**Four-wheeled Mars analogue rover chassis**

**Who and why**
- Our university rover team enters field trials and builds its own vehicle. It needs a chassis with four driven, steered wheels to carry an arm or instruments over sand and rock.
- One is built a year. The team changes instruments every season.

**Size and load**
- Payload: 20 kg on the deck. The arm's base has four M5 screws on a 100 mm square.
- Mass without payload: 40 kg at most.
- Drives straight through an 850 mm doorway. At most 1,300 mm long and 1,300 mm high with everything fitted.
- At least 180 mm clear under the body. One air sensor may hang lower, as it reads about 150 mm above the ground.
- A camera at least 1 m up.

**Driving, fully loaded**
- 0.9 m/s on the level.
- Climbs a 30° slope, and holds there if power fails.
- Keeps all wheels on the ground with one on a 200 mm rock.
- Turns on the spot and drives sideways.
- Survives 2 g with the weight on any two wheels.

**Surroundings and safety**
- Dry sand, dust and sun, air to 45 °C. Dust stays out of the electronics.
- A red stop button at the rear cuts all wheel drives.

**Must accept**
- Our 48 V pack, 90 × 260 × 75 mm and 2.7 kg, charged in place.
- Radios on 900 MHz and 2.4 GHz, with two antennas each.

**Service**
- Electronics reachable in 15 minutes with hand tools.

**Cost and making**
- Parts and outside work: €15,000 at most.
- Made by a small prototype machine shop. There is no money for moulds or dies, and its deburring drum takes pieces only up to 300 mm long.

**Design reasoning**

**What 60 kg does to a wheel**

I size everything at the limits: 40 kg of rover plus 20 kg of payload.

- Slope: 60 × 9.81 × sin 30° = 294 N along a 30° slope. On a 110 mm wheel radius that is 32 N m, or 8.1 N m per wheel.
- Landing: 2 g on two wheels is 60 × 9.81 × 2 / 2 = 589 N each.

**Keeping four wheels down**

A rigid frame lifts a wheel as soon as one climbs a rock. Springs at each corner would cure that, but the body would pitch with every change of payload. I choose one passive rocker per side, joined so that the body takes their mean angle.

The wheelbase is 830 mm. One wheel on a 200 mm rock tilts its rocker by asin(200/830) = 14°, which is about 7° against the body. The stops stand at 10°.

The rockers could be joined by bevel gears on a shaft across the body. That needs a gearbox in the 62 mm between battery and power board, and a cut gear set. A flat bar pivoted on the rear plate, with a link to each rocker, leaves the bay free and costs less: a laser-cut bar and a few turned and milled pieces, with no gears. The links stand 430 mm behind the rocker axis and 238 mm off centre, so the bar swings asin(430 × sin 10° / 238) = 18°. Necked spacers let the rod ends tilt 25°.

Landing at 2 g on both front or both rear wheels puts 589 × 415 / 430 = 568 N into each link. The bar turns in two 6202 bearings, 28 mm apart, and the outer one takes 2 × 568 × 69.5 / 28 = 2.8 kN, against a static rating near 3.7. In a block of the same length, 6001 bearings would stand 31 mm apart, and the outer one would take 2 × 568 × 71 / 31 = 2.6 kN, against a rating near 2.4. The 15 mm bore also thickens the hub's shaft, which sees 2 × 568 × 41.5 / 331 = 142 MPa. At 12 mm it would see about 268, close to yield.

**Rocker tubes and pivots**

The tubes are 30 × 2 mm aluminium 6061-T6. At the hub's mouth the lever is 306 mm, so 589 N gives 180 N m. Over a section modulus of 1,155 mm³ that is 156 MPa, against a yield near 275.

Each pivot has two 6004 bearings, 42 mm apart. With both loaded wheels on one side, the outer bearing takes 1,177 × 95 / 42 = 2.7 kN, against a static rating of 5 kN. Sleeves between the rings let the end screws clamp the stack without loading the balls.

**Steering over the tread**

A steering axis beside the wheel is simpler, but it would stand about 76 mm from the tread's middle. The drive's peak of 53 N m is 482 N at the tread, which would put 37 N m on the steering. The steering stalls at 24. So the leg's arm passes over the wheel, and the axis meets the middle of the tread. The price is a gap of only 6 mm between tread and arm.

Turning a standing wheel on hard ground takes about μWb/4 = 0.7 × 147 × 0.125 / 4 = 3.2 N m. A bus servo alone would give about 2.5 N m continuously. Gears of 20 and 48 teeth raise this to 6 N m, and the leg turns at up to 75°/s unloaded. At stall the teeth carry 24 / 0.024 = 1,000 N. On 8 mm of module 1 that is about 390 MPa at the root, so the gears are case-hardened 16MnCr5. The pinion runs on its own pin, and the servo gives only torque.

The steering bearings stand 53.5 mm apart. At 482 N the lower one, a 6904, takes 2.8 kN and the upper, a 6002, 2.3 kN. Their static ratings are about 3.7 and 2.8 kN. The shaft sees about 210 MPa at its cross-pin hole. In 7075-T6 that leaves a margin of about two on yield, which 6061-T6 would not.

**Wheel drives and legs**

For one rover a year I buy the drive whole: motor, 9:1 planetary, encoder, driver and brake in one case. It is rated at 18 N m against the 8.1 needed, which leaves room for soft sand. The 12 N m brake closes when supply or commands fail. At 540°/s the wheel runs at 1.04 m/s.

The flange's six M4 screws would slip at roughly 24 N m, so three 4 mm pins carry the torque into the hub adapter.

The leg is sintered PA12. At 482 N its upright, taken as 62 × 14 mm beside the cable groove, sees 12 MPa of bending and 10 MPa of twist. That is about 21 MPa combined, against a strength near 45. Nylon creeps under screws, so flanged aluminium bushes take the preload at the leg's top and at the wheel.

**A frame that changes every season**

A welded frame needs a fixture, and new holes each year. Slotted 20 mm profile is sawn to length and takes nuts anywhere along its slots. Two rings with uprights form a body 700 × 500 mm. Black 1.5 mm polycarbonate closes its sides.

The arm can't stand on the 1.5 mm deck alone: over its 480 mm span the small-deflection formula gives more than 20 mm of sag under 200 N. Two 20 × 40 mm rails under the deck take the four M5 screws.

**Making one**

- Loaded odd shapes, such as legs, wheels, hubs and steering housings, are sintered in PA12. This needs no mould, and bearing and bush seats are reamed or bored afterwards.
- Most light brackets are printed in PETG.
- Metal sheets are laser-cut, polycarbonate is routed. The deck, floor and 520 mm differential bar are too long for the drum, so their edges are broken on the router, and those of long profiles and tubes by hand.
- Pivot plates are milled from flat bar. At 200 mm they fit the drum.

**Power, stop and cables**

The pack feeds a 50 A fuse, an isolator and a contactor. The rear button opens the contactor's coil circuit, which cuts wheel drives and steering together and lets the brakes close. A socket in the front wall charges the pack in place.

Two fans blow filtered air in, and it leaves by slots in the floor. A foam gasket, squeezed from 5 to 3.5 mm, seals the deck.

Each drive cable is clipped to the steering housing, loops beside the steering axis and snaps into a groove down the leg. The leg's back is round about that axis, so that leg and cable can pass the body's corner as they turn.

**Building and opening it**

The lower ring and floor come first, then the uprights, top ring, pivots and walls. Corners are built aside and bolted to the rocker tubes. Bar and links follow, and half-turns of the rod ends trim the body's pitch. Electronics, antennas, front pole and deck come last.

To open the bay, seven screws and the two front levers come out, the rear levers are slackened, and the deck slides a little forward and lifts off with the mast. Leads that cross the deck unplug at the rear shelf.

**Check against the brief**

- Payload 20 kg on the given screws: met. At 2 g the deck rails' outer skins alone see 98 × 164 / 767 = 21 MPa.
- Mass: met on estimate. The first estimate was 30 kg; a sum of the pieces gives about 34.5 kg of the 40 allowed. To be weighed.
- Width 725 mm of 850 driving straight, length about 1,130 and height about 1,160 of 1,300: met.
- Clearance: met with the wheels straight, with 280 mm under the frame and about 205 at the cable loops. Turned to spin, the drives and their cables swing in under the body's corners below 180 mm: missed, so they must move outward unless the team exempts them.
- Air sensor at 148 mm, camera at 1,125 mm: met.
- Speed: 1.04 m/s against 0.9, if the drives keep 470°/s under load, which their maker has to confirm.
- 30° slope: torque met. Grip is to be tested, and holding needs at least three braked wheels that grip. The lower two hold 218 of the 294 N; what the lightened upper two can add has to be worked out.
- 200 mm rock: met for wheel contact. Climbing it is to be tested.
- Turning on the spot and driving sideways: met, with 90° of steering each way. The leg passes the body's corner by an estimated 5 mm. This is to be checked, as is the cable's loop when a front wheel is raised.
- 2 g: missed on paper. Tubes hold, and so do the bar's bearings. The rocker bearings hold too, except on two diagonal wheels. The links' lower screws don't: 568 N held 45 mm from the housing is 1,200 MPa on a 6 mm shank, against a yield of 1,080, and the nylon can't take enough clamping to relieve it. They need a bracket that holds both ends. Still to be worked out and tested are the nylon rocker hubs, the legs, at 22 MPa before heat weakens them, the differential bar, a landing on two diagonal wheels, which drives the rockers onto their stops, and a rock under the tread's edge. The diagonal landing already fails on paper: each stop, 42 mm from the rocker axis, takes 589 × 415 / 42 = 5.8 kN, and the outer 6004 takes 5.8 × 64 / 42 = 8.8 kN, against 5. The stop blocks must move down onto the side plates' lower screws, 90 mm from the axis. Each then takes 2.7 kN, and the outer 6004, with the wheel's own load, 4.3; the longer hub lugs and the grip of those screws' slot nuts have to be worked out.
- Dust and heat: to be tested. The floor slots need a filter, and the bay's heat must be set against the fans' flow.
- Stop button, battery and radios, with two antennas per band: met.
- 15-minute access: to be tested. The arm's screws also hold the deck, so the arm must come off first.
- Cost: not costed. Quotes have to be summed against the €15,000. The passive bar, sawn profile and mould-free nylon serve it.

Weak spots still open:

- The steering has no brake, so a rock at the tread's edge can push it aside for a moment. The drives must be capped below 42 N m, which brings it to its stall.
- Stones may jam under the arm, which needs a scraper.
- The air sensor hangs ahead of the body and is the first thing to meet a tall rock between the wheels. Its mount must be made to fold back.
- A wheel driven sideways against a rock puts an estimated 173 MPa into the side pivot plate, to be tested.

I haven't yet moved the rocker stops, so the model below still shows them 42 mm from the axis. This holds up its release, because until they are moved, and the links' lower screws supported, the rover doesn't survive 2 g.

design.py (build123d, millimetres) builds the pieces and their assembly, and ends with product, the parts list, where each made piece names the folder of its shop programs. Its other words: bodies: what moves as one, the first standing still; joins: how the copies of a body hold; joints: a tree, each at 0 in the pose drawn; stops: copies that meet at the end of a range; loops: pins that close a linkage; couples: gears, screws, belts and cables; rolls: how it runs on the floor; cables: drawn only; order: each copy with the way it comes from, and how far; show: about six seconds of the product at work; along: threaded on before the wire is fixed; bends: pressed aside as the other moves; carries: the load of its use; yearly: how many are made in a year; spec: the ratings, loads, sizes and flows of such a product; drives: what moves each axis; tools: tool points with their payload. Part 1 of 4:

FILE: design.py
"""Four-wheel steered Mars analogue rover: two rockers, a rear differential bar, four steering and four wheel drives."""
import math

from build123d import *


# ---------------------------------------------------------------- sizes
# Layout: +x is the rear, -y the left side
PIVOT_Z = 380
STEER_X = 415
TRACK_Y = 300
ROCKER_SWING = 10  # each way
STEER_SWING = 90  # each way
STEER_POSE = {"left front": 2, "left rear": -8, "right front": -6, "right rear": 5}
WHEEL_POSE = {"left front": 30, "left rear": 8, "right front": 20, "right rear": 14}

# Slotted profile, 20 series, light, slot 6, M5 core
RAIL = 20
RAIL_R = 1.5
SLOT_W, SLOT_LIP, SLOT_ROOM, SLOT_SIDE, SLOT_DEPTH, SLOT_FLOOR = 6.2, 1.5, 12, 2.9, 6.1, 5.6
CORE_D = 4.2
CORE_THREAD = 14
RAIL_CBORE = 9

# Frame and skin
BODY_X, BODY_Y = 350, 250
BELLY_Z, TOP_Z = 280, 480
LOW_Z, HIGH_Z = BELLY_Z + RAIL / 2, TOP_Z - RAIL / 2
END_X, SIDE_Y = BODY_X - RAIL / 2, BODY_Y - RAIL / 2
COLLAR_LAP = 4  # the collar stands this far on the side rails and closes the bay there
UPRIGHT_Y = SIDE_Y - RAIL + COLLAR_LAP
SIDE_RAIL_L, END_RAIL_L, CROSS_RAIL_L = 2 * (BODY_X - RAIL), 2 * BODY_Y, 2 * (BODY_Y - RAIL)
UPRIGHT_L = TOP_Z - BELLY_Z - 2 * RAIL
COLLAR_H, COLLAR_END_X = 40, 290
COLLAR_SIDE_L, COLLAR_END_L = 2 * BODY_X, 2 * UPRIGHT_Y - RAIL
WALL, SEAM = 1.5, 0.5
NOSE_X, NOSE_CHAMFER, NOSE_Z = 440, 45, 335
CHEEK_LAP = 15  # the cheek is bonded on so much of the wall
NOSE_SCREWS = [(-x, z) for x in (70, 310) for z in (LOW_Z, HIGH_Z)]
FLANK_SCREWS = [(120, LOW_Z), (310, LOW_Z), (120, HIGH_Z), (250, HIGH_Z)]
REAR_SCREWS = [(80, LOW_Z), (195, LOW_Z), (80, HIGH_Z), (195, HIGH_Z)]
FRONT_SCREWS = [(y, z) for y in (-195, 195) for z in (LOW_Z, HIGH_Z)]
REAR_WALL_TOP, NOTCH_Z = 476, TOP_Z - RAIL
FILLER_T, STRAP_FILLER_L, POST_FILLER_L = 8, 40, 14  # blocks of flat bar close the walls' notches under the straps and the posts
GROMMET_HOLE = 20  # passes an XT30 (2+2), VH or USB-A plug; the slit grommet is put round the lead afterwards
WALL_BORE, SHELF_BORE, FLOOR_BORE = 8, 5.5, 5.2  # of the grommets
SOCKET_THREAD, SOCKET_HOLE, SOCKET_L, PLUG_OUT, PLUG_RISE = 12, 12.2, 16, 22, 23  # M12 x 1 panel sockets
FLANK_GROMMET = (88, 445)
SHELF_X, SHELF_HOLE_X, SHELF_SCREW_Y = 300, 315, 150
REAR_SHELF_HOLES, FRONT_SHELF_HOLES = (-75, -45, 45, 120), (-30,)
SHELF_SOCKETS = {"Camera socket": -180, "Antenna socket": -102, "Probe socket": 180}  # the leads that cross the deck unplug here
FLOOR_T = 1
FLOOR_Z = BELLY_Z + RAIL + FLOOR_T
FLOOR_SCREWS = [(x, y) for x in (-200, 200) for y in (-SIDE_Y, SIDE_Y)] + [(x, y) for x in (-END_X, 0, END_X) for y in (-130, 130)]
FLOOR_GROMMETS = {"left front": (-305, -190), "right front": (-305, 100), "left rear": (312, -25), "right rear": (305, 190)}

# Deck
GASKET_T, GASKET_W, GASKET_GAP = 5, 12, 3.5  # soft open-cell foam against dust, squeezed by 30 %
DECK_T, DECK_Z = 1.5, TOP_Z + COLLAR_H + GASKET_GAP
DECK_FRONT, DECK_REAR, DECK_Y = -375, 335, 255
LUG_X, LUG_L, LUG_W, LUG_H, LUG_PITCH = (-300, -20, 300), 56, 20, 16, 40
LUG_Z = TOP_Z + COLLAR_H - RAIL / 2
LEVER_X, LEVER_Y = LUG_X[2] + LUG_PITCH / 2, 242
LEVER_POSE = (155, 130, 215, 320)
SPACER_D, SPACER_H = 10, DECK_Z - LUG_Z - LUG_H / 2
PAYLOAD_PITCH = 100  # four M5 screws on this square, over the rocker axis, hold the arm's base to the two deck rails of the frame
DECK_RAIL_X = [way * PAYLOAD_PITCH / 2 for way in (-1, 1)]
RAIL_SPACER_D, GASKET_NOTCH = 12, 13
RAIL_SCREWS = [(x, y) for x in DECK_RAIL_X for y in DECK_RAIL_X] + [(COLLAR_END_X, 0)]
EDGE_SCREWS = [(LUG_X[1] + LUG_PITCH / 2, way * LEVER_Y) for way in (-1, 1)]
WASHER_T, SHIM_T = 1, 0.5  # ISO 7089 and DIN 988, M5

# Pivot plates
PLATE_T, PLATE_H, PLATE_CBORE, PLATE_CBORE_D, PLATE_SCREW_Y = 10, TOP_Z - BELLY_Z, 5, 10, HIGH_Z - PIVOT_Z
SIDE_PLATE_W, SIDE_PLATE_SCREW = 60, 20
SIDE_POCKET = (27, 140, 3, 4)  # wide, high, deep, corner
REAR_PLATE_W, REAR_PLATE_SCREW = 120, 46
REAR_POCKET = (84, 84, 5, 6)
REAR_PLATE_BORE = 29
REAR_RELIEF, SIDE_RELIEF = (108, 36, 7.5, 6, 64), (34, 34, 4.5, 8, 63)  # pockets in the inner faces: wide, high, deep, corner, off the middle

# Ball bearings: bore, outside, width, outside of the inner ring
B6004, B6002, B6202, B6904 = (20, 42, 12, 27), (15, 32, 9, 20.4), (15, 35, 11, 21.7), (20, 37, 9, 25.5)
NEEDLES = (8, 12, 8)  # drawn-cup needle bearing HK0808
SEAT_FIT, BORE_FIT, SLIP_FIT, PIN_FIT = 0.01, 0.01, 0.02, 0.02  # light press fits, a push fit, and the grip on a pin
END_GAP = 0.2  # a shaft ends this far inside its last ring, so that the end screw clamps the rings
STEER_SEAT = B6002[1] - 0.2  # bored after sintering; the nylon still grips the ring at 80 C
HUB_BORE = B6004[0] + 0.08  # reamed after sintering

# Rocker pivot
CARTRIDGE_D, CARTRIDGE_FLANGE, CARTRIDGE_FLANGE_T, CARTRIDGE_PCD = 48, 74, 6, 62
CARTRIDGE_LIP, CARTRIDGE_BORE, CARTRIDGE_PILOT, ROCKER_SPACER_L = 3, 36, 3, 30
ROCKER_SPACER_BORE, AXLE_SLEEVE_D, SLEEVE_PLAY = 37, 25, 0.2
ROCKER_STACK = 2 * B6004[2] + ROCKER_SPACER_L
CARTRIDGE_L = ROCKER_STACK - CARTRIDGE_PILOT + CARTRIDGE_LIP
AXLE_END, AXLE_COLLAR_D, AXLE_COLLAR_L, AXLE_THREAD = ROCKER_STACK - END_GAP, 26, 23, 18
HUB_INNER = TRACK_Y - (BODY_Y + CARTRIDGE_PILOT + AXLE_COLLAR_L)
HUB_OUTER = AXLE_END - HUB_INNER  # the cap is tightened on the axle's end, not on the nylon
HUB_R, HUB_FLANGE, HUB_BOTTOM, HUB_GAP = 34, 10, 53, 0.3
HUB_BOSS_D, HUB_BACK_D = 46, 44
SOCKET_D, SOCKET_END, SOCKET_FLANGE = 40, 112, 31
CAP_D, CAP_T, CAP_PCD = 40, 4, 31
BLOCK_L, BLOCK_W, BLOCK_T, BLOCK_DROP, BLOCK_SCREW = 56, 20, 16, 42, 21  # the rocker's end stop
HUB_LUG_X, HUB_LUG_TOP, HUB_LUG_H = 60, 20, TRACK_Y - BODY_Y - PLATE_T - 2
HUB_RIB_W, HUB_RIB_TIP, HUB_RIB_TO, HUB_RIB_H = 40, 28, 52, 22  # on the inner half, from the boss to each socket; it takes the wheels' side forces
BUFFER_D, BUFFER_H, BUFFER_STUD, BUFFER_ROOM, BUFFER_SUNK, BUFFER_AT = 10, 10, 10, 11.5, 8, 30

# Rocker tubes
TUBE_D, TUBE_WALL, TUBE_SLOPE = 30, 2, 14
TUBE_FROM, TUBE_MOUTH, TUBE_TO = 37, 309, 380
TUBE_PIN_AT, TUBE_PIN_D, TUBE_PIN_L = 58, 6, 50
TUBE_BOLTS_AT, TUBE_BOLT_HOLE = (328, 345), 5.2
TUBE_TIES_AT = (150, 255)

# Steering
BOX_W, BOX_MOUTH, BOX_END, BOX_BOTTOM, BOX_TOP = 42, -115, 81, 262, 328
BOX_MOUTH_Z, BOX_KNEE = 285, -25
BOX_POCKET = [(-88, 324), (-40, 324), (-40, 307), (-88, 319)]  # under the cover
COVER_T, COVER_STEP_X, COVER_STEP_Z, COVER_BOTTOM = 1, -50, 290, 267
END_PLATE_W, END_PLATE_Z, PLUG_WINDOW_Z = 32, (264, 297), (308, 325)
LID_FROM, LID_SCREWS = -42, [(-34, -14), (-34, 14), (-13, -16.5), (-13, 16.5)]
PIN_X, PIN_Z, COVER_BOLT = 15, 318, (65, 273)
CLIP_SCREW, CLIP_DROP, CLIP_OFF = (-22, 297), 11, 3.7
LOOP_RUN, LOOP_BELLY, LOOP_TOP = 48, (40, 66, 298), 288  # the drive cable's steering loop: run from its clip, belly, top over the leg's groove
MODULE, GEAR_TEETH, PINION_TEETH, BACKLASH = 1, 48, 20, 0.1
GEAR_D, PINION_D = MODULE * (GEAR_TEETH + 2), MODULE * (PINION_TEETH + 2)
SERVO_X = MODULE * (GEAR_TEETH + PINION_TEETH) / 2
GEAR_Z, GEAR_W, GEAR_BORE, GEAR_HUB_D, GEAR_HUB_TOP = BOX_BOTTOM + 1, 8, 19, 24, 281
GEAR_ROOM_D, GEAR_ROOM_TOP, GEAR_ROOM_WALL = GEAR_D + 2, GEAR_Z + GEAR_W + 1, 2.5  # its wall stands out through the cover
BULGE_D, BULGE_TOP = GEAR_ROOM_D + 2 * GEAR_ROOM_WALL, GEAR_ROOM_TOP + GEAR_ROOM_WALL
CROSS_PIN_D, CROSS_PIN_Z = 5, 276
GEAR_HOLE_D, GEAR_HOLE_PCD, GEAR_HOLES = 7, 32, 8  # they save weight and hold grease; the stop pin takes the place of one
STOP_PIN_D, STOP_PIN_L, STOP_PIN_R, OVERRUN = 6, 18, 15.5, 5  # a pin in the gear meets the end of its groove this many degrees past the range
GEAR_PLATE_T, GEAR_PLATE_LIP, GEAR_PLATE_BORE = 10, 1, 33
GEAR_PLATE_X, GEAR_PLATE_W, GEAR_PLATE_TAIL, GEAR_PLATE_TAIL_W = (-40, 51), 40, 61, 16
GEAR_PLATE_SCREWS, GEAR_PLATE_CBORE, GEAR_PLATE_CBORE_D = [(x, y) for x in (-33, 45) for y in (-14, 14)], 4.5, 7.5
DOWEL_D, DOWEL_L, DOWEL_DEPTH, DOWELS, INSERT_D, INSERT_L = 8, 20, 12, [(-33, 0), (54, 0)], 5, 8
LOW_BEARING_Z, HIGH_BEARING_Z, BOX_BORE = BOX_BOTTOM - GEAR_PLATE_T, 305.5, 27
SHAFT_TOP, SHAFT_THREAD = HIGH_BEARING_Z + B6002[2] - END_GAP, 16
FLANGE_D, FLANGE_T, FLANGE_TOP, SHAFT_SHOULDER_D = 56, 9, LOW_BEARING_Z - 1, 24
FLANGE_Z = FLANGE_TOP - FLANGE_T
PINION_Z, PINION_W, PINION_BORE, PINION_HEX, PINION_HEX_D, PINION_HEX_L = BOX_BOTTOM + SHIM_T, 9, 8.5, 14, 15.6, 3.8
COUPLER_D, COUPLER_T, COUPLER_HEX, COUPLER_CBORE, COUPLER_CBORE_D, COUPLER_HOLE = 28, 5, PINION_HEX + 0.15, 2.7, 4.7, 2.7
HORN_D, HORN_PCD, HORN_T, HORN_SUNK = 26, 22, 5, 2.5  # the horn of an XM540 servo, with M2.5 threads
HORN_Z = PINION_Z + PINION_W + 1 + COUPLER_T
SERVO_L, SERVO_W, SERVO_H, SERVO_NOSE, SERVO_Z = 58.5, 33.5, 44, 13.75, HORN_Z + HORN_T - HORN_SUNK
SERVO_END, SERVO_PLUG_Z = SERVO_X - SERVO_NOSE + SERVO_L, 315
SERVO_SCREWS, SERVO_GRIP, SERVO_THREAD = [(SERVO_X + x, y) for x in (22, 40) for y in (-13.5, 13.5)], 7, 5
SERVO_LEAD_Y, SERVO_LEAD_Z, TAGS = 10, BOX_TOP + 8, [(15, 10), (52, 70)]  # flag labels: place, lean
LEAD_PLUG, LEAD_PLUG_X = (24, 10, 2 * (SERVO_LEAD_Z - BOX_TOP - COVER_T)), 24
ENCODER_D, ENCODER_T, ENCODER_SCREWS = 24, 3.5, [(-8, 0), (8, 0)]

# Leg, wheel drive and wheel; depths count inboard from the wheel's middle plane
WHEEL_R, WHEEL_W, CROWN, GROUSER_H, DRUM_T = 110, 125, 3, 4.5, 2.5
GROUSERS, GROUSER_FOOT, GROUSER_TOP, GROUSER_WAVE, GROUSER_PERIOD = 32, 13, 8, 2.5, 100
SPOKES, SPOKE_W, WEB_T, RIB_R, NAVE_R = 6, 12, 14, 88, 33
WHEEL_BORE, BOLT_PCD = 27, 44  # the circle of the wheel's four screws, and of the leg's
BUSH_D, BUSH_GRIP, BUSH_SUNK, BUSH_HEAD_D, BUSH_HEAD_T = 9, 11, 2, 14, 2  # flanged bushes take the screws' preload and dowel the nylon to the metal
ADAPTER_D, ADAPTER_T, ADAPTER_SPIGOT_D, ADAPTER_SPIGOT_L, ADAPTER_HOLE = 56, 10, WHEEL_BORE - 0.2, 8, 9
OUTPUT_D, OUTPUT_PCD, OUTPUT_PILOT = 38, 18, 10
DRIVE_PIN_D, DRIVE_PIN_L, DRIVE_PIN_PCD, DRIVE_PIN_PLAY = 4, 4, 28, 0.03  # three pins on the actuator's flange carry the wheel's torque
DRIVE_HOLE_L, DRIVE_DRILL_D, DRIVE_DRILL_L = 5, 3.8, 6.5  # their reamed holes, and the drilled ones under these
OUTPUT_AT = WEB_T / 2 + ADAPTER_T
ACTUATOR_D, ACTUATOR_L, ACTUATOR_PCD = 98, 62, 85
ACTUATOR_BACK = OUTPUT_AT + ACTUATOR_L
BRAKE_L = 12  # the brake and the driver, behind the motor
SOCKET_AT = (16, 23)  # the actuator's plug
LEG_W, LEG_IN, LEG_OUT, LEG_NOSE, LEG_BEND = 62, 66, 86, 32, 16
ARM_BOTTOM, ARM_TOP, NOSE_T = 226, 250, 18
ROUND_FROM, ROUND_RUN = 205, 30  # from here up the leg's back is round about the steering axis, and passes the body's corner
GROOVE_D, GROOVE_MOUTH, GROOVE_Y, GROOVE_FROM = 5.4, 4, LEG_OUT - 3.2, 190  # the drive cable snaps into it
CUP_D, CUP_FROM, CUP_WINDOW, LEG_TIE_Z = 110, 32, 70, 209

# Differential
BAR_X, BAR_T, BAR_HALF, BAR_TOP, BAR_TIP, BAR_KEEL, BAR_KEEL_W = 407, 6, 260, 24, 20, 27, 24
BAR_WINDOWS = [[(31, 17), (92, 17), (60, -14)], [(81, -9), (143, -2), (110, 19)], [(128, 18), (162, 18), (146, 3)], [(160, 1), (190, 4.5), (174, 18)]]
BAR_SCREW, BAR_HUB_D, BAR_HUB_T, BAR_HUB_SHOULDER = 14, 50, 8, 20
BAR_BLOCK_D, BAR_BLOCK_SCREW, BAR_BLOCK_LIP, BAR_SPACER_L = 45, 31, 3, 17
BAR_SPACER_BORE, BAR_SLEEVE_D, BAR_HUB_THREAD, BAR_PILOT = 31, 20, 16, 12
BAR_BLOCK_X = BODY_X + PLATE_T - REAR_POCKET[2]
BAR_STACK = 2 * B6202[2] + BAR_SPACER_L
LINK_Y, LINK_X, LINK_TOP = 238, STEER_X + PIN_X, PIVOT_Z + BAR_TOP - BAR_TIP / 2
LINK_FOOT_Y = 234  # a slight lean keeps the upper rod end within 21 degrees over the rockers' swing
ROD_END_L, ROD_END_D, ROD_END_W, BALL_D, BALL_W = 36, 24, 9, 16, 12  # M8 female rod end, ISO 12240-4 series K
FORK_GAP, FORK_OUTER, FORK_INNER, FORK_H, FORK_BASE = 26, 9, 16, 25, 3.5
FORK_EYE, FORK_THREAD, PIN_HOLE = LINK_X - BAR_X - BAR_T, 9, 6.1
FORK_SCREWS = ((FORK_GAP + FORK_OUTER) / 2, -(FORK_GAP + FORK_INNER) / 2)
CONE_L, CONE_NECK, CONE_D, CONE_STEP_D, CONE_STEP_L = (FORK_GAP - BALL_W) / 2, 8.2, 12, 7.95, 5.5  # the ring tilts 25 degrees before it meets the neck
STANDOFF_D, STANDOFF_L = 16, TRACK_Y - BOX_W / 2 - LINK_FOOT_Y - FORK_GAP / 2

# Posts and antennas
POST_X, POST_FROM, POST_TO = BODY_X + RAIL / 2, 390, 840
STRAP_FROM, STRAP_TO, STRAP_W, STRAP_T, STRAP_SCREW = 277, 368, 16, 3, 302
KNUCKLE_R, KNUCKLE_T, KNUCKLE_X, KNUCKLE_Z, KNUCKLE_SCREW = 16, 8, 392, 772, 30
STRUT_Y, STRUT_X, STRUT_Z, STRUT_T, STRUT_FOOT = 120, 421, 670, 12, 7
ARM_REACH, ARM_WAIST, SADDLE_FROM, SADDLE_H, SADDLE_BACK, SADDLE_TIES = 160, 130, 13, 30, 11, (17, 35.5)
ANTENNA_D, TIE_W = 13, 3.6
LONG_ANTENNA_L, SHORT_ANTENNA_L, LONG_BEND, SHORT_BEND = 380, 185, 30, 45

# Stop button and small cameras
STOP_Z, STOP_X, STOP_PANEL, STOP_FOOT, STOP_SCREW_Y, STOP_HOLE = 500, 357, 3, 5, 25, 22.3  # 22 mm pilot device
POD, POD_T, POD_OFF, POD_RISE, POD_FOOT, POD_BORE = 38, 14, 3.5, 12, 5, 18
SIDE_POD_X, REAR_POD_Y = 57, 92

# Masts
MAST_X, MAST_TOP, MAST_FOOT_L = 228, 1100, 440
MAST_FOOT_SCREWS = [way * y for y in (30, 110, 190) for way in (-1, 1)]
MAST_FROM = DECK_Z + DECK_T + RAIL
MAST_BEAM_FROM, MAST_BEAM_TO, MAST_BEAM_SCREWS = 82, 278, (92, 268)  # under the deck; it holds the mast fore and aft
BEAM_FROM, BEAM_TO, TRAY_SCREWS, GNSS_X = 160, 300, (172, 205), 272
TRAY_FROM, TRAY_TO, TRAY_W, TRAY_H, TRAY_FLOOR, HEAD_CAMERA_X = 108, 222, 110, 24, 5, 126
GUSSET, GUSSET_W, GUSSET_HOLE = 36, 18, 23
POLE, POLE_WALL, POLE_PLAY, POLE_X, POLE_TOP = 25, 1.2, 0.5, -420, 970
POLE_VENT, POLE_VENT_Z, CAP_TIE_AT = 5, 940, 28
POLE_TIES, POLE_STRAP_Z, POLE_STRAP_W = (545, 620, 685), 634, 20
PROBE_X, PROBE_FROM, PROBE_TO, PROBE_SCREW, PROBE_R = -464, 178, 545, 10, POLE / 2 - POLE_WALL - 0.1
BRACKET_W, BRACKET_FOOT, BRACKET_SCREW = 36, 76, 28
POLE_CAP_H, POLE_CAP_TOP, POLE_CAP_W, POLE_CAP_REACH, POLE_CAP_SCREW, HANGER_L, HANGER_T = 22, 4, 32, 58, 12, 78, 26
SHELF_DROP, SHELF_REACH, SHELF_T, WEBCAM_AT, HANGER_SCREWS = 32, 58, 5, 46, [(-10, -50), (10, -50)]
WEBCAM, DEPTH_CAMERA = (80, 30, 16), (90, 25, 25)  # wide, deep, high
TRIPOD_D, TRIPOD_PITCH, TRIPOD_SCREW, TRIPOD_THREAD, TRIPOD_HOLE = 6.35, 1.27, 9.5, 5.5, 6.8  # 1/4-20 UNC tripod socket and screw to ISO 1222

# Electronics bay
BATTERY, BATTERY_X, BATTERY_CAP, BATTERY_SCREW = (90, 260, 75), -80, 18, 56
UNITS = {  # length, width, height, spacing of the two screws under it, places
    "Main fuse": (36, 80, 26, 56, [(-175, 60)]),
    "Contactor": (56, 80, 58, 68, [(-200, -45)]),
    "Converter": (74, 74, 32, 54, [(-200, -160), (-190, 165)]),
    "Computer": (110, 110, 50, 86, [(205, 15)]),
    "Radio": (60, 100, 24, 76, [(172, 150), (244, 150)]),
    "Position receiver": (44, 60, 16, 40, [(85, 150)]),
    "Inertial sensor": (36, 40, 14, 24, [(45, -130)]),
    "Brake resistor": (48, 66, 26, 50, [(100, -165)]),
}
TERMINALS = {
    "Main fuse": [(0, -22), (0, 22)],
    "Contactor": [(-14, 0), (14, 0), (0, -18)],
    "Converter": [(-20, 28), (20, 28)],
    "Computer": [(x, y) for y in (-46, 46) for x in (-42, -25, -8, 8, 25, 42)],
    "Radio": [(-16, -40), (16, -40), (-16, 40), (16, 40)],
    "Position receiver": [(0, -20), (0, 20)],
    "Inertial sensor": [(0, 0)],
    "Brake resistor": [(0, 24)],
}
FAN, FAN_T, FAN_PITCH, FAN_Y, FAN_Z, FILTER_T = 60, 15, 50, 90, 380, 3
ISOLATOR_Y, ISOLATOR_Z, ISOLATOR_SCREW = 170, 385, 22
CHARGE_Y, CHARGE_PORT = -170, (-25, -95)  # in the front wall, and on the pack
VENTS, VENT_AT = 7, (290, -135)
BOARD_T, BOARD_LIFT, STANDOFF_HOLE = 1.6, 10, 4.2
POWER_BOARD, POWER_AT = (110, 200), (82, 0)
XT60_PITCH = 7.2
POWER_HOLES = [(x, y) for x in (-50, 50) for y in (-95, 0, 95)]
POWER_PLUGS = {"pack": (-32, -28), "contactor": (-32, 0), "logic out": (34, -62), "servo out": (30, 62), "stop": (-34, -92), "coil": (-20, -92), "link": (28, -92), "resistor": (-4, 90),
               "left front": (30, -38), "left rear": (30, -13), "right rear": (30, 12), "right front": (30, 37)}
CONTROL_BOARD, CONTROL_AT = (100, 130), (200, -143)
CONTROL_HOLES = [(x, y) for x in (-45, 45) for y in (-60, 0, 60)]
CONTROL_PLUGS = {"servo in": (-33, -8), "left front": (-30, -44), "left rear": (-30, -26), "right front": (-30, 10), "right rear": (-30, 28), "link": (-26, 56), "usb": (6, 65),
                 "logic in": (33, -55), "computer": (33, -41), "radio 1": (33, -28), "radio 2": (33, -16), "fan 1": (33, -4), "fan 2": (33, 8), "probe": (35, 22)}

CLEAR = {2.5: 2.9, 3: 3.4, 4: 4.5, 5: 5.5, 6: 6.6, 8: 9}
PITCH = {2.5: 0.45, 3: 0.5, 4: 0.7, 5: 0.8, 6: 1, 8: 1.25}
TAP_DRILL = {3: 2.5, 4: 3.3, 5: 4.2, 6: 5, 8: 6.8}
PILOT = 2.3  # for 2.9 thread-forming screws
LEAD = 0.5  # lead-in chamfers
EDGE_BREAK = 0.3  # on both faces of deck, floor, housing covers and differential bar, and on the open ends of long profiles
PRINT_PLAY = 0.4  # between a printed pocket and what it takes

X, Y, Z = Vector(1, 0, 0), Vector(0, 1, 0), Vector(0, 0, 1)
UP = (Align.CENTER, Align.CENTER, Align.MIN)
CUT = Mode.SUBTRACT


# ---------------------------------------------------------------- features
def sin(degrees):
    return math.sin(math.radians(degrees))


def cos(degrees):
    return math.cos(math.radians(degrees))


def facing(at, z=Z, x=None):
    """The place at a point whose z axis, and x axis if given, point those ways."""
    return Location(Plane(origin=at, x_dir=x, z_dir=z))


def circle(pcd, count, start=0):
    return [(pcd / 2 * cos(start + 360 * k / count), pcd / 2 * sin(start + 360 * k / count)) for k in range(count)]


def square(half_x, half_y):
    return [(x, y) for x in (-half_x, half_x) for y in (-half_y, half_y)]


def level(spots, z):
    return [(x, y, z) for x, y in spots]


def block(xs, ys, zs, mode=Mode.ADD):
    with Locations((sum(xs) / 2, sum(ys) / 2, sum(zs) / 2)):
        Box(abs(xs[1] - xs[0]), abs(ys[1] - ys[0]), abs(zs[1] - zs[0]), mode=mode)


def boss(d, length, spots, along=Z, mode=Mode.ADD):
    with Locations(*[facing(p, along) for p in spots]):
        Cylinder(d / 2, length, align=UP, mode=mode)


def hole(d, depth, spots, along=-Z):
    boss(d, depth, spots, along, CUT)


def lead_in(d, spots, along=-Z):
    with Locations(*[facing(p, along) for p in spots]):
        Cone(d / 2 + LEAD, d / 2, LEAD, align=UP, mode=CUT)


def tap_depth(d, thread):
    """The depth of the drilled hole under a blind thread."""
    return thread + math.ceil(3 * PITCH[d])


def blind_thread(d, thread, spots, along=-Z):
    core, deep = TAP_DRILL[d], tap_depth(d, thread)
    hole(d, thread, spots, along)
    hole(core, deep, spots, along)
    with Locations(*[facing(Vector(p) + along * deep, along) for p in spots]):
        Cone(core / 2, 0, 0.3 * core, align=UP, mode=CUT)


def outline(points, plane=Plane.XY, radius=0):
    with BuildSketch(plane) as sketch:
        with BuildLine():
            Polyline(*points, close=True)
        make_face()
        if radius:
            fillet(sketch.vertices(), radius)
    return sketch.sketch


def turned(points):
    """Revolves (radius, z) points about z."""
    revolve(outline(points, Plane.XZ), Axis.Z)


def sleeve(outer, inner, length, edge=0.3):
    r, b = outer / 2, inner / 2
    return [(b, 0), (r - edge, 0), (r, edge), (r, length - edge), (r - edge, length), (b, length)]


def on_tube(s, off=0):
    """(x, z) from the rocker pivot of the point s along a tube and off above its axis."""
    return s * cos(TUBE_SLOPE) + off * sin(TUBE_SLOPE), -s * sin(TUBE_SLOPE) + off * cos(TUBE_SLOPE)


def on_box(s):
    """The same point in a steering housing."""
    return on_tube(s)[0] - STEER_X, on_tube(s)[1] + PIVOT_Z


def tooth_gap(teeth):
    """The room between two involute teeth, 20 degrees, the first tooth on +x."""
    pitch_r = MODULE * teeth / 2
    base_r, root_r, out_r = pitch_r * cos(20), pitch_r - 1.25 * MODULE, pitch_r + 1.2 * MODULE
    involute = lambda r: math.degrees(math.sqrt(max((r / base_r) ** 2 - 1, 0)) - math.acos(min(base_r / r, 1)))
    half = lambda r: 90 / teeth + math.degrees(BACKLASH / 2 / pitch_r) + involute(r) - involute(pitch_r)
    point = lambda r, side: (r * cos(180 / teeth + side * half(r)), r * sin(180 / teeth + side * half(r)))
    start = max(base_r, root_r + 0.3)
    radii = [start + (out_r - start) * k / 5 for k in range(6)]
    with BuildSketch() as sketch:
        with BuildLine():
            for side in (-1, 1):
                Spline(*[point(r, side) for r in radii])
            Polyline(point(start, -1), point(root_r, -1), point(root_r, 1), point(start, 1))
            Line(point(out_r, -1), point(out_r, 1))
        make_face()
    return sketch.sketch


def cut_teeth(teeth, z, width):
    gap = tooth_gap(teeth)
    with BuildSketch(Plane.XY.offset(z)) as gaps:
        with PolarLocations(0, teeth):
            add(gap)
    extrude(gaps.sketch, width, dir=Z, mode=CUT)


# ---------------------------------------------------------------- slotted rails: along z from 0
def rail_section(cells=1):
    """One or two 20 mm cells, side by side along y."""
    half = [(0, SLOT_W), (SLOT_LIP, SLOT_W), (SLOT_LIP, SLOT_ROOM), (SLOT_SIDE, SLOT_ROOM), (SLOT_DEPTH, SLOT_FLOOR)]
    slot = outline([(RAIL / 2 - depth, w / 2) for depth, w in half] + [(RAIL / 2 - depth, -w / 2) for depth, w in half[::-1]])
    with BuildSketch() as sketch:
        RectangleRounded(RAIL, cells * RAIL, RAIL_R)
        for y in [0] if cells == 1 else [-RAIL / 2, RAIL / 2]:
            with Locations((0, y)):
                Circle(CORE_D / 2, mode=CUT)
                for angle in (0, 90, 180, 270):
                    if y * sin(angle) > -1:
                        add(slot, rotation=angle, mode=CUT)
        if cells == 2:
            waist, core, knee, half_w = RAIL / 2 - SLOT_LIP, SLOT_FLOOR / 2, SLOT_ROOM / 2, RAIL / 2 - SLOT_ROOM / 2 - SLOT_LIP
            quarter = [(waist, half_w), (knee + 0.4, half_w), (core, SLOT_DEPTH)]
            upper = quarter + [(-x, y) for x, y in quarter[::-1]]
            Polygon(*upper, *[(-x, -y) for x, y in upper], align=None, mode=CUT)
    return sketch.sketch


# cells, length, tapped ends, counterbored holes from the +x face (y, z) and from the +y face (z)
RAILS = {
    "side_rail": (1, SIDE_RAIL_L, (0, 1), [(0, SIDE_RAIL_L / 2)], []),
    "end_rail": (1, END_RAIL_L, (), [(0, BODY_Y + y) for y in (-SIDE_Y, SIDE_Y)], [BODY_Y + y for y in (-UPRIGHT_Y, UPRIGHT_Y)]),
    "cross_rail": (1, CROSS_RAIL_L, (0, 1), [], []),
    "upright": (1, UPRIGHT_L, (0, 1), [], []),
    "collar_side": (2, COLLAR_SIDE_L, (), [(y, BODY_X + x) for at in (COLLAR_END_X, DECK_RAIL_X[1]) for x, y in square(at, RAIL / 2)], [BODY_X - END_X, BODY_X + END_X]),
    "collar_end": (2, COLLAR_END_L, (0, 1), [], []),
    "post": (1, POST_TO - POST_FROM, (), [(0, HIGH_Z - POST_FROM)], []),
    "mast_foot": (1, MAST_FOOT_L, (), [], [MAST_FOOT_L / 2]),
    "mast_beam": (1, MAST_BEAM_TO - MAST_BEAM_FROM, (), [(0, MAST_X - MAST_BEAM_FROM)], []),
    "deck_rail": (2, COLLAR_END_L, (0, 1), [], []),
    "main_mast": (1, MAST_TOP - MAST_FROM, (0, 1), [], []),
    "head_beam": (1, BEAM_TO - BEAM_FROM, (), [(0, MAST_X - BEAM_FROM)], []),
}


def rail_ends(name):
    """The tapped cores of a rail: their mouths and the way in."""
    cells, length, ends = RAILS[name][:3]
    return [((0, y, end * length), Z * (1 - 2 * end)) for end in ends for y in ([0] if cells == 1 else [-RAIL / 2, RAIL / 2])]


def slotted_rail(name):
    cells, length, _, from_x, from_y = RAILS[name]
    with BuildPart() as part:
        extrude(rail_section(cells), length, dir=Z)
        for mouth, way in rail_ends(name):
            hole(5, CORE_THREAD, [mouth], way)
        for spots, way, through in (([(RAIL / 2, y, z) for y, z in from_x], -X, RAIL), ([(0, cells * RAIL / 2, z) for z in from_y], -Y, cells * RAIL)):
            if spots:
                hole(CLEAR[5], through, spots, way)
                hole(RAIL_CBORE, SLOT_DEPTH, spots, way)
    return part.part


def make_side_rail():
    return slotted_rail("side_rail")


def make_end_rail():
    return slotted_rail("end_rail")


def make_cross_rail():
    return slotted_rail("cross_rail")


def make_upright():
    return slotted_rail("upright")


def make_collar_side():
    return slotted_rail("collar_side")


def make_collar_end():
    return slotted_rail("collar_end")


def make_post():
    return slotted_rail("post")


def make_mast_foot():
    return slotted_rail("mast_foot")


def make_mast_beam():
    return slotted_rail("mast_beam")


def make_deck_rail():  # carries the payload to the collar
    return slotted_rail("deck_rail")


def make_main_mast():
    return slotted_rail("main_mast")


def make_head_beam():
    return slotted_rail("head_beam")


# ---------------------------------------------------------------- sheets: flat on z = 0
def make_nose_wall():
    with BuildPart() as part:
        edge, front = -SIDE_PLATE_W / 2 - SEAM, -BODY_X - WALL
        extrude(outline([(edge, BELLY_Z), (edge, TOP_Z), (front - CHEEK_LAP, TOP_Z), (front - CHEEK_LAP, NOSE_Z), (front, NOSE_Z), (front, BELLY_Z)], radius=2), WALL, dir=Z)
        hole(CLEAR[3], WALL, level(NOSE_SCREWS, WALL))
    return part.part


def make_nose_cheek():
    with BuildPart() as part:
        extrude(outline([(-BODY_X, NOSE_Z), (-BODY_X, TOP_Z), (NOSE_CHAMFER - NOSE_X, TOP_Z), (-NOSE_X, TOP_Z - NOSE_CHAMFER), (-NOSE_X, NOSE_Z)], radius=2), WALL, dir=Z)
    return part.part


def make_flank_wall():
    with BuildPart() as part:
        edge, notch, step, low = SIDE_PLATE_W / 2 + SEAM, STRAP_FROM - SEAM, STRAP_FROM + STRAP_FILLER_L - SEAM, NOTCH_Z - FILLER_T + 1
        extrude(outline([(edge, BELLY_Z), (BODY_X, BELLY_Z), (BODY_X, NOTCH_Z + 1), (step, NOTCH_Z + 1), (step, low), (notch, low), (notch, TOP_Z), (edge, TOP_Z)], radius=1.5),
                WALL, dir=Z)
        hole(CLEAR[3], WALL, level(FLANK_SCREWS, WALL))
        hole(GROMMET_HOLE, WALL, level([FLANK_GROMMET], WALL))
    return part.part


def make_rear_wall():
    with BuildPart() as part:
        edge, post, low, foot = REAR_PLATE_W / 2 + SEAM, BODY_Y - RAIL - SEAM, POST_FROM - POST_FILLER_L - SEAM, KNUCKLE_T + 1
        extrude(outline([(edge, BELLY_Z), (BODY_Y + WALL, BELLY_Z), (BODY_Y + WALL, low), (post, low), (post, REAR_WALL_TOP),
                         (STRUT_Y + foot, REAR_WALL_TOP), (STRUT_Y + foot, NOTCH_Z + 1), (STRUT_Y - foot, NOTCH_Z + 1), (STRUT_Y - foot, REAR_WALL_TOP),
                         (edge, REAR_WALL_TOP)], radius=1.5), WALL, dir=Z)
        hole(CLEAR[3], WALL, level(REAR_SCREWS, WALL))
    return part.part


def fan_screws():
    return [(y + way * FAN_PITCH / 2, FAN_Z + way * FAN_PITCH / 2) for y in (-FAN_Y, FAN_Y) for way in (-1, 1)]


def make_front_wall():
    with BuildPart() as part:
        with BuildSketch():
            with Locations((0, PIVOT_Z)):
                RectangleRounded(2 * BODY_Y - SEAM, PLATE_H, 1.5)
            with Locations((0, BELLY_Z), (0, TOP_Z)):
                RectangleRounded(BRACKET_FOOT + 2, 2 * RAIL + 2, 1.5, mode=CUT)
            for step in range(-3, 4):
                with Locations((-FAN_Y, FAN_Z + 8 * step), (FAN_Y, FAN_Z + 8 * step)):
                    SlotOverall(2 * round(math.sqrt(28 ** 2 - (8 * step) ** 2)), 4.5, mode=CUT)
        extrude(amount=WALL)
        hole(CLEAR[3], WALL, level(FRONT_SCREWS, WALL))
        hole(CLEAR[4], WALL, level(fan_screws() + [(ISOLATOR_Y, ISOLATOR_Z + way * ISOLATOR_SCREW) for way in (-1, 1)], WALL))
        hole(25, WALL, [(ISOLATOR_Y, ISOLATOR_Z, WALL)])
        hole(SOCKET_HOLE, WALL, [(CHARGE_Y, ISOLATOR_Z, WALL)])
    return part.part


def shelf(cable_holes, screw_holes=(), sockets=()):
    with BuildPart() as part:
        half = COLLAR_END_L / 2 - SEAM
        extrude(outline([(SHELF_X + SEAM, -half), (BODY_X, -half), (BODY_X, half), (SHELF_X + SEAM, half)], radius=1.5), WALL, dir=Z)
        hole(GROMMET_HOLE, WALL, [(SHELF_HOLE_X, y, WALL) for y in cable_holes])
        hole(CLEAR[3], WALL, [(END_X, y, WALL) for y in (-SHELF_SCREW_Y, SHELF_SCREW_Y)])
        for y in screw_holes:
            hole(CLEAR[5], WALL, [(END_X, y, WALL)])
        for y in sockets:
            hole(SOCKET_HOLE, WALL, [(SHELF_HOLE_X, y, WALL)])
    return part.part


def make_rear_shelf():
    return shelf(REAR_SHELF_HOLES, (-STOP_SCREW_Y, STOP_SCREW_Y, REAR_POD_Y), SHELF_SOCKETS.values())


def make_front_shelf():
    return shelf(FRONT_SHELF_HOLES)


def battery_screws():
    return [(BATTERY_X + x, y) for x, y in square(BATTERY_SCREW, (BATTERY[1] - BATTERY_CAP) / 2)]


def board_posts(at, holes):
    return [(at[0] + x, at[1] + y) for x, y in holes]


def unit_screws(name):
    return [(x, y + way * UNITS[name][3] / 2) for x, y in UNITS[name][4] for way in (-1, 1)]


def make_floor():
    with BuildPart() as part:
        with BuildSketch():
            Rectangle(2 * (BODY_X - SEAM), 2 * (BODY_Y - SEAM))
            with Locations(*square(BODY_X, BODY_Y)):
                RectangleRounded(2 * (RAIL + 1), 2 * (2 * RAIL + 1), 1.5, mode=CUT)
            with Locations(VENT_AT):
                with GridLocations(0, 16, 1, VENTS):
                    SlotOverall(50, 6, mode=CUT)
        extrude(amount=FLOOR_T)
        hole(CLEAR[5], FLOOR_T, level(FLOOR_SCREWS, FLOOR_T))
        hole(CLEAR[4], FLOOR_T, level(battery_screws() + [p for name in UNITS for p in unit_screws(name)], FLOOR_T))
        hole(STANDOFF_HOLE, FLOOR_T, level(board_posts(POWER_AT, POWER_HOLES) + board_posts(CONTROL_AT, CONTROL_HOLES), FLOOR_T))  # M3 clinch standoffs
        hole(GROMMET_HOLE, FLOOR_T, level(FLOOR_GROMMETS.values(), FLOOR_T))
    return part.part


def make_deck():
    with BuildPart() as part:
        with BuildSketch() as sheet:
            Polygon((DECK_FRONT, -DECK_Y), (DECK_REAR, -DECK_Y), (DECK_REAR, DECK_Y), (DECK_FRONT, DECK_Y), align=None)
            fillet(sheet.vertices(), 6)
            with Locations((DECK_REAR, -LEVER_Y), (DECK_REAR, LEVER_Y)):  # the deck slides out from under the rear levers, which are only slackened
                SlotCenterToCenter(2 * (DECK_REAR - LEVER_X), CLEAR[5], mode=CUT)
        extrude(amount=DECK_T)
        hole(CLEAR[5], DECK_T, level(square(LEVER_X, LEVER_Y)[:2] + RAIL_SCREWS + EDGE_SCREWS, DECK_T))
        hole(CLEAR[5], DECK_T, [(MAST_X, y, DECK_T) for y in (0, *MAST_FOOT_SCREWS)] + [(x, 0, DECK_T) for x in MAST_BEAM_SCREWS])
    return part.part


def make_deck_gasket():  # seals on the unbroken land inside the collar's slots
    length, width = 2 * COLLAR_END_X - RAIL + 1, 2 * UPRIGHT_Y - RAIL + 1
    with BuildPart() as part:
        with BuildSketch():
            RectangleRounded(length + 2 * GASKET_W, width + 2 * GASKET_W, 3)
            RectangleRounded(length, width, 1, mode=CUT)
            with Locations(RAIL_SCREWS[-1]):
                Circle(GASKET_NOTCH / 2, mode=CUT)
        extrude(amount=GASKET_T)
    return part.part


def make_post_strap():
    with BuildPart() as part:
        extrude(outline([(STRAP_FROM, -STRAP_W / 2), (STRAP_TO, -STRAP_W / 2), (STRAP_TO, STRAP_W / 2), (STRAP_FROM, STRAP_W / 2)], radius=2), STRAP_T, dir=Z)
        hole(CLEAR[5], STRAP_T, [(STRAP_SCREW, 0, STRAP_T), (POST_X, 0, STRAP_T)])
    return part.part


def make_strap_filler():
    with BuildPart() as part:
        Box(STRAP_FILLER_L, RAIL, FILLER_T, align=UP)
        hole(CLEAR[5], FILLER_T, [(0, 0, FILLER_T)])
    return part.part


def make_post_filler():
    with BuildPart() as part:
        Box(FILLER_T, RAIL, POST_FILLER_L, align=UP)
    return part.part


def lug_threads():
    return [(way * LUG_PITCH / 2, LEVER_Y - UPRIGHT_Y - RAIL / 2, LUG_H / 2) for way in (-1, 1)]


def make_deck_lug():
    with BuildPart() as part:
        block((-LUG_L / 2, LUG_L / 2), (0, LUG_W), (-LUG_H / 2, LUG_H / 2))
        hole(CLEAR[5], LUG_W, [(0, 0, 0)], Y)
        hole(5, LUG_H, lug_threads())
    return part.part


def make_deck_spacer():
    with BuildPart() as part:
        turned(sleeve(SPACER_D, CLEAR[5], SPACER_H))
    return part.part


def make_rail_spacer():
    with BuildPart() as part:
        turned(sleeve(RAIL_SPACER_D, CLEAR[5], GASKET_GAP))
    return part.part


# ---------------------------------------------------------------- pivots: z points out of the body
def pivot_plate(width, screw_x, pocket, relief):
    """The blank of a pivot plate, with its pockets and four counterbored holes."""
    block((-width / 2, width / 2), (-PLATE_H / 2, PLATE_H / 2), (0, PLATE_T))
    with BuildSketch(Plane.XY.offset(PLATE_T)) as sketch:
        RectangleRounded(pocket[0], pocket[1], pocket[3])
    extrude(sketch.sketch, pocket[2], dir=-Z, mode=CUT)
    with BuildSketch() as sketch:
        with Locations((0, -relief[4]), (0, relief[4])):
            RectangleRounded(relief[0], relief[1], relief[3])
    extrude(sketch.sketch, relief[2], dir=Z, mode=CUT)
    corners = level(square(screw_x, PLATE_SCREW_Y), PLATE_T)
    hole(CLEAR[5], PLATE_T, corners)
    hole(PLATE_CBORE_D, PLATE_CBORE, corners)


def make_side_plate():
    with BuildPart() as part:
        pivot_plate(SIDE_PLATE_W, SIDE_PLATE_SCREW, SIDE_POCKET, SIDE_RELIEF)
        hole(CARTRIDGE_BORE, PLATE_T, [(0, 0, PLATE_T)])
        hole(B6004[1], CARTRIDGE_PILOT, [(0, 0, 0)], Z)  # the outer bearing is the pilot
        lead_in(B6004[1], [(0, 0, 0)], Z)
        hole(5, PLATE_T, level(circle(CARTRIDGE_PCD, 4, 45), PLATE_T))
        hole(5, PLATE_T, [(way * BLOCK_SCREW, -BLOCK_DROP, PLATE_T) for way in (-1, 1)])
    return part.part


def block_screws():
    return [(way * BLOCK_SCREW, 0, BLOCK_T) for way in (-1, 1)]


def make_stop_block():  # the lugs of the rocker hub meet its ends
    with BuildPart() as part:
        Box(BLOCK_L, BLOCK_W, BLOCK_T, align=UP)
        hole(CLEAR[5], BLOCK_T, block_screws())
    return part.part


def make_rear_plate():
    with BuildPart() as part:
        pivot_plate(REAR_PLATE_W, REAR_PLATE_SCREW, REAR_POCKET, REAR_RELIEF)
        hole(REAR_PLATE_BORE, PLATE_T, [(0, 0, PLATE_T)])
        hole(CLEAR[5], PLATE_T, level(square(BAR_BLOCK_SCREW, BAR_BLOCK_SCREW), PLATE_T))
    return part.part


def make_rocker_cartridge():
    """Flange face on z = 0, the lip at the far end."""
    r, f, seat, floor = CARTRIDGE_D / 2, CARTRIDGE_FLANGE / 2, (B6004[1] - BORE_FIT) / 2, CARTRIDGE_L - CARTRIDGE_LIP
    with BuildPart() as part:
        turned([(seat + LEAD, 0), (f - LEAD, 0), (f, LEAD), (f, CARTRIDGE_FLANGE_T), (r, CARTRIDGE_FLANGE_T), (r, CARTRIDGE_L - LEAD), (r - LEAD, CARTRIDGE_L),
                (CARTRIDGE_BORE / 2, CARTRIDGE_L), (CARTRIDGE_BORE / 2, floor), (seat, floor), (seat, LEAD)])
        hole(CLEAR[5], CARTRIDGE_FLANGE_T, level(circle(CARTRIDGE_PCD, 4, 45), 0), Z)
    return part.part


def make_rocker_spacer():
    with BuildPart() as part:
        turned(sleeve(B6004[1] - 0.2, ROCKER_SPACER_BORE, ROCKER_SPACER_L))
    return part.part


def make_axle_sleeve():  # between the inner rings: a press backs both through it, and the end screw clamps them
    with BuildPart() as part:
        turned(sleeve(AXLE_SLEEVE_D, B6004[0] + SLEEVE_PLAY, ROCKER_SPACER_L))
    return part.part


def axle_end():
    """One half of the rocker axle, from its middle outward."""
    r, c, shoulder = (B6004[0] + SEAT_FIT) / 2, AXLE_COLLAR_D / 2, AXLE_COLLAR_L / 2
    return [(c, shoulder), (r, shoulder), (r, shoulder + AXLE_END - LEAD), (r - LEAD, shoulder + AXLE_END)]


def make_rocker_axle():
    end = AXLE_COLLAR_L / 2 + AXLE_END
    with BuildPart() as part:
        turned([(0, -end)] + [(r, -z) for r, z in axle_end()[::-1]] + axle_end() + [(0, end)])
        for way in (-1, 1):
            blind_thread(8, AXLE_THREAD, [(0, 0, way * end)], Z * -way)
    return part.part


def make_rocker_cap():
    with BuildPart() as part:
        turned(sleeve(CAP_D, CLEAR[8], CAP_T, LEAD))
        hole(CLEAR[3], CAP_T, level(circle(CAP_PCD, 4, 45), CAP_T))
    return part.part


def hub_screws():
    """Those over the tubes, and those under them."""
    above, below = [on_tube(s, SOCKET_FLANGE - 6) for s in (48, 76, 100)], [(21, 8 - HUB_BOTTOM), (66, 8 - HUB_BOTTOM), (13, -27)]
    return [[(way * x, z) for way in (-1, 1) for x, z in row] for row in (above, below)]

def hub_half(boss_d, boss_h, lugs=(), ribs=()):
    """A half of the split rocker hub: the parting on z = 0, y upward."""
    top, bottom = on_tube(SOCKET_END, SOCKET_FLANGE), on_tube(SOCKET_END, -SOCKET_D / 2 - 4)
    shoulder = (HUB_R * sin(20), HUB_R * cos(20))
    with BuildSketch(Plane.XY.offset(HUB_GAP)) as plate:
        Polygon((-bottom[0] + 4, -HUB_BOTTOM), (bottom[0] - 4, -HUB_BOTTOM), bottom, top, (45, 21), shoulder, (-shoulder[0], shoulder[1]), (-45, 21),
                (-top[0], top[1]), (-bottom[0], bottom[1]), align=None)
        Circle(HUB_R)
    extrude(plate.sketch, HUB_FLANGE - HUB_GAP, dir=Z)
    for way in (-1, 1):
        along = Vector(way * cos(TUBE_SLOPE), -sin(TUBE_SLOPE), 0)
        boss(SOCKET_D, SOCKET_END - TUBE_FROM - 1, [along * (TUBE_FROM + 1)], along)
        with Locations(facing(along * (TUBE_FROM + 1), -along)):
            Cone(SOCKET_D / 2, TUBE_D / 2 + 1, 8, align=UP)
    block((-2 * SOCKET_END, 2 * SOCKET_END), (-SOCKET_END, SOCKET_END), (-SOCKET_D, HUB_GAP), CUT)
    boss(boss_d, boss_h, [(0, 0, 0)])
    for rib in ribs:
        extrude(outline(rib, Plane.XY.offset(HUB_FLANGE)), HUB_RIB_H - HUB_FLANGE, dir=Z)
    for lug in lugs:
        extrude(outline(lug, Plane.XY.offset(HUB_FLANGE)), HUB_LUG_H - HUB_FLANGE, dir=Z)
    for way in (-1, 1):
        along, across = Vector(way * cos(TUBE_SLOPE), -sin(TUBE_SLOPE), 0), Vector(way * sin(TUBE_SLOPE), cos(TUBE_SLOPE), 0)
        hole(TUBE_D, SOCKET_END, [along * TUBE_FROM], along)
        hole(TUBE_PIN_D + 0.1, TUBE_PIN_L + 0.4, [along * TUBE_PIN_AT - across * (TUBE_PIN_L / 2 + 0.2)], across)
    hole(HUB_BORE, boss_h, [(0, 0, boss_h)])
    lead_in(HUB_BORE, [(0, 0, boss_h)])
    for row in hub_screws():
        hole(CLEAR[4], HUB_FLANGE, level(row, HUB_FLANGE))


def make_hub_outer():
    with BuildPart() as part:
        hub_half(HUB_BOSS_D, HUB_OUTER)
        hole(PILOT, 11, level(circle(CAP_PCD, 4, 45), HUB_OUTER))
    return part.part


def buffer_seat(way):
    """The middle of a stop lug's face, and the way into the lug. At the end of the swing that face lies flat on the stop block."""
    into, down = Vector(way * cos(ROCKER_SWING), sin(ROCKER_SWING), 0), Vector(way * sin(ROCKER_SWING), -cos(ROCKER_SWING), 0)
    return into * (BLOCK_L / 2) + down * BLOCK_DROP + Z * BUFFER_AT, into


def make_hub_inner():
    middle = buffer_seat(1)[0]
    face = [(middle.X + (middle.Y + drop) * sin(ROCKER_SWING) / cos(ROCKER_SWING), -drop) for drop in (HUB_LUG_TOP, HUB_BOTTOM)]
    lug = face + [(HUB_LUG_X, -HUB_BOTTOM), (HUB_LUG_X, -HUB_LUG_TOP)]
    rib = [on_tube(0, HUB_RIB_W / 2), on_tube(HUB_RIB_TO, HUB_RIB_TIP / 2), on_tube(HUB_RIB_TO, -HUB_RIB_TIP / 2), on_tube(0, -HUB_RIB_W / 2)]
    lugs, ribs = ([[(way * x, y) for x, y in points] for way in (-1, 1)] for points in (lug, rib))
    with BuildPart() as part:
        hub_half(HUB_BACK_D, HUB_INNER, lugs, ribs)
        for at, into in map(buffer_seat, (-1, 1)):
            hole(BUFFER_ROOM, BUFFER_SUNK, [at], into)
            hole(3.2, BUFFER_SUNK + BUFFER_STUD + 1.5, [at], into)
    return part.part


def make_rocker_tube():
    """Along z, counted from the rocker pivot; y is level."""
    with BuildPart() as part:
        boss(TUBE_D, TUBE_TO - TUBE_FROM, [(0, 0, TUBE_FROM)])
        hole(TUBE_D - 2 * TUBE_WALL, TUBE_TO, [(0, 0, TUBE_TO)])
        hole(TUBE_PIN_D - PIN_FIT, TUBE_D, [(TUBE_D / 2, 0, TUBE_PIN_AT)], -X)
        hole(TUBE_BOLT_HOLE, TUBE_D, [(0, TUBE_D / 2, s) for s in TUBE_BOLTS_AT], -Y)
    return part.part


# ---------------------------------------------------------------- differential
def bar_holes():
    return square(BAR_SCREW, BAR_SCREW) + [(way * (LINK_Y + y), LINK_TOP - PIVOT_Z) for way in (-1, 1) for y in FORK_SCREWS]


def make_differential_bar():
    half = [(BAR_KEEL_W / 2, -BAR_KEEL), (LINK_Y - 30, BAR_TOP - BAR_TIP - 3), (BAR_HALF, BAR_TOP - BAR_TIP), (BAR_HALF, BAR_TOP)]
    with BuildPart() as part:
        extrude(outline(half + [(-x, y) for x, y in half[::-1]], radius=2), BAR_T, dir=Z)
        for window in BAR_WINDOWS:
            for way in (-1, 1):
                extrude(outline([(way * x, y) for x, y in window], radius=3), BAR_T, dir=Z, mode=CUT)
        hole(BAR_PILOT, BAR_T, [(0, 0, BAR_T)])
        hole(CLEAR[4], BAR_T, level(bar_holes(), BAR_T))
    return part.part


def bar_hub_steps():
    """z from the face that bears on the bar: shoulder, inner end, and the pilot's end."""
    shoulder = BAR_BLOCK_X + BAR_STACK - BAR_X
    return shoulder, shoulder - BAR_STACK + END_GAP, BAR_T - 0.5


def bar_hub_profile():
    shoulder, inner, outer = bar_hub_steps()
    r, f, s, p = (B6202[0] + SEAT_FIT) / 2, BAR_HUB_D / 2, BAR_HUB_SHOULDER / 2, (BAR_PILOT - 0.03) / 2
    return [(r - LEAD, inner), (r, inner + LEAD), (r, shoulder), (s, shoulder), (s, -BAR_HUB_T), (f - LEAD, -BAR_HUB_T), (f, LEAD - BAR_HUB_T),
            (f, 0), (p, 0), (p, outer - LEAD), (p - LEAD, outer)]


def make_bar_hub():
    _, inner, outer = bar_hub_steps()
    with BuildPart() as part:
        turned([(0, inner)] + bar_hub_profile() + [(0, outer)])
        blind_thread(6, BAR_HUB_THREAD, [(0, 0, outer)])
        blind_thread(6, BAR_HUB_THREAD, [(0, 0, inner)], Z)
        hole(4, BAR_HUB_T, level(square(BAR_SCREW, BAR_SCREW), 0))
    return part.part


def make_bar_block():
    with BuildPart() as part:
        with BuildSketch():
            RectangleRounded(REAR_POCKET[0] - 0.2, REAR_POCKET[1] - 0.2, REAR_POCKET[3] + 1)
        extrude(amount=REAR_POCKET[2])
        boss(BAR_BLOCK_D, BAR_STACK + BAR_BLOCK_LIP, [(0, 0, 0)])
        hole(B6202[1] - BORE_FIT, BAR_STACK, [(0, 0, 0)], Z)
        lead_in(B6202[1] - BORE_FIT, [(0, 0, 0)], Z)
        hole(REAR_PLATE_BORE, BAR_STACK + BAR_BLOCK_LIP, [(0, 0, 0)], Z)
        hole(CLEAR[5], REAR_POCKET[2], level(square(BAR_BLOCK_SCREW, BAR_BLOCK_SCREW), 0), Z)
    return part.part


def make_bar_spacer():
    with BuildPart() as part:
        turned(sleeve(B6202[1] - 0.2, BAR_SPACER_BORE, BAR_SPACER_L))
    return part.part


def make_bar_sleeve():  # between the inner rings
    with BuildPart() as part:
        turned(sleeve(BAR_SLEEVE_D, B6202[0] + SLEEVE_PLAY, BAR_SPACER_L))
    return part.part


def make_bar_fork():
    """x outward along the bar, z off the bar's face."""
    outer, inner = FORK_GAP / 2 + FORK_OUTER, -FORK_GAP / 2 - FORK_INNER
    with BuildPart() as part:
        block((inner, outer), (-BAR_TIP / 2, BAR_TIP / 2), (0, FORK_H))
        block((-FORK_GAP / 2, FORK_GAP / 2), (-BAR_TIP, BAR_TIP), (FORK_BASE, FORK_H), CUT)
        hole(PIN_HOLE, FORK_OUTER, [(outer, 0, FORK_EYE)], -X)
        hole(6, FORK_INNER, [(inner, 0, FORK_EYE)], X)
        blind_thread(4, FORK_THREAD, [(x, 0, 0) for x in FORK_SCREWS], Z)
    return part.part


def cone_profile():
    """From the back to the nose: cone, neck, a flank that carries the ball's sphere on, and the step."""
    face, waist = math.sqrt(BALL_D ** 2 - BALL_W ** 2) / 2 - 0.1, (math.sqrt(BALL_D ** 2 - CONE_NECK ** 2) - BALL_W) / 2
    return [(CONE_D / 2, CONE_L), (CONE_D / 2, CONE_L - 1), (CONE_NECK / 2, 3), (CONE_NECK / 2, waist), (face, 0.1), (face, 0), (CONE_STEP_D / 2, 0),
            (CONE_STEP_D / 2, 0.2 - CONE_STEP_L), (CONE_STEP_D / 2 - 0.2, -CONE_STEP_L)]


def make_cone_spacer():  # a high-misalignment spacer; it steps an 8 mm eye down to an M6 bolt
    with BuildPart() as part:
        turned(cone_profile() + [(PIN_HOLE / 2, -CONE_STEP_L), (PIN_HOLE / 2, CONE_L)])
    return part.part


def make_link_standoff():
    with BuildPart() as part:
        turned(sleeve(STANDOFF_D, PIN_HOLE, STANDOFF_L, LEAD))
    return part.part


# ---------------------------------------------------------------- steering: z from the floor, +x away from the rocker pivot
def box_bolts():
    """Bolts across a steering housing: place and hole."""
    return [(on_box(s), TUBE_BOLT_HOLE) for s in TUBE_BOLTS_AT] + [(COVER_BOLT, CLEAR[4]), ((PIN_X, PIN_Z), 6.3)]
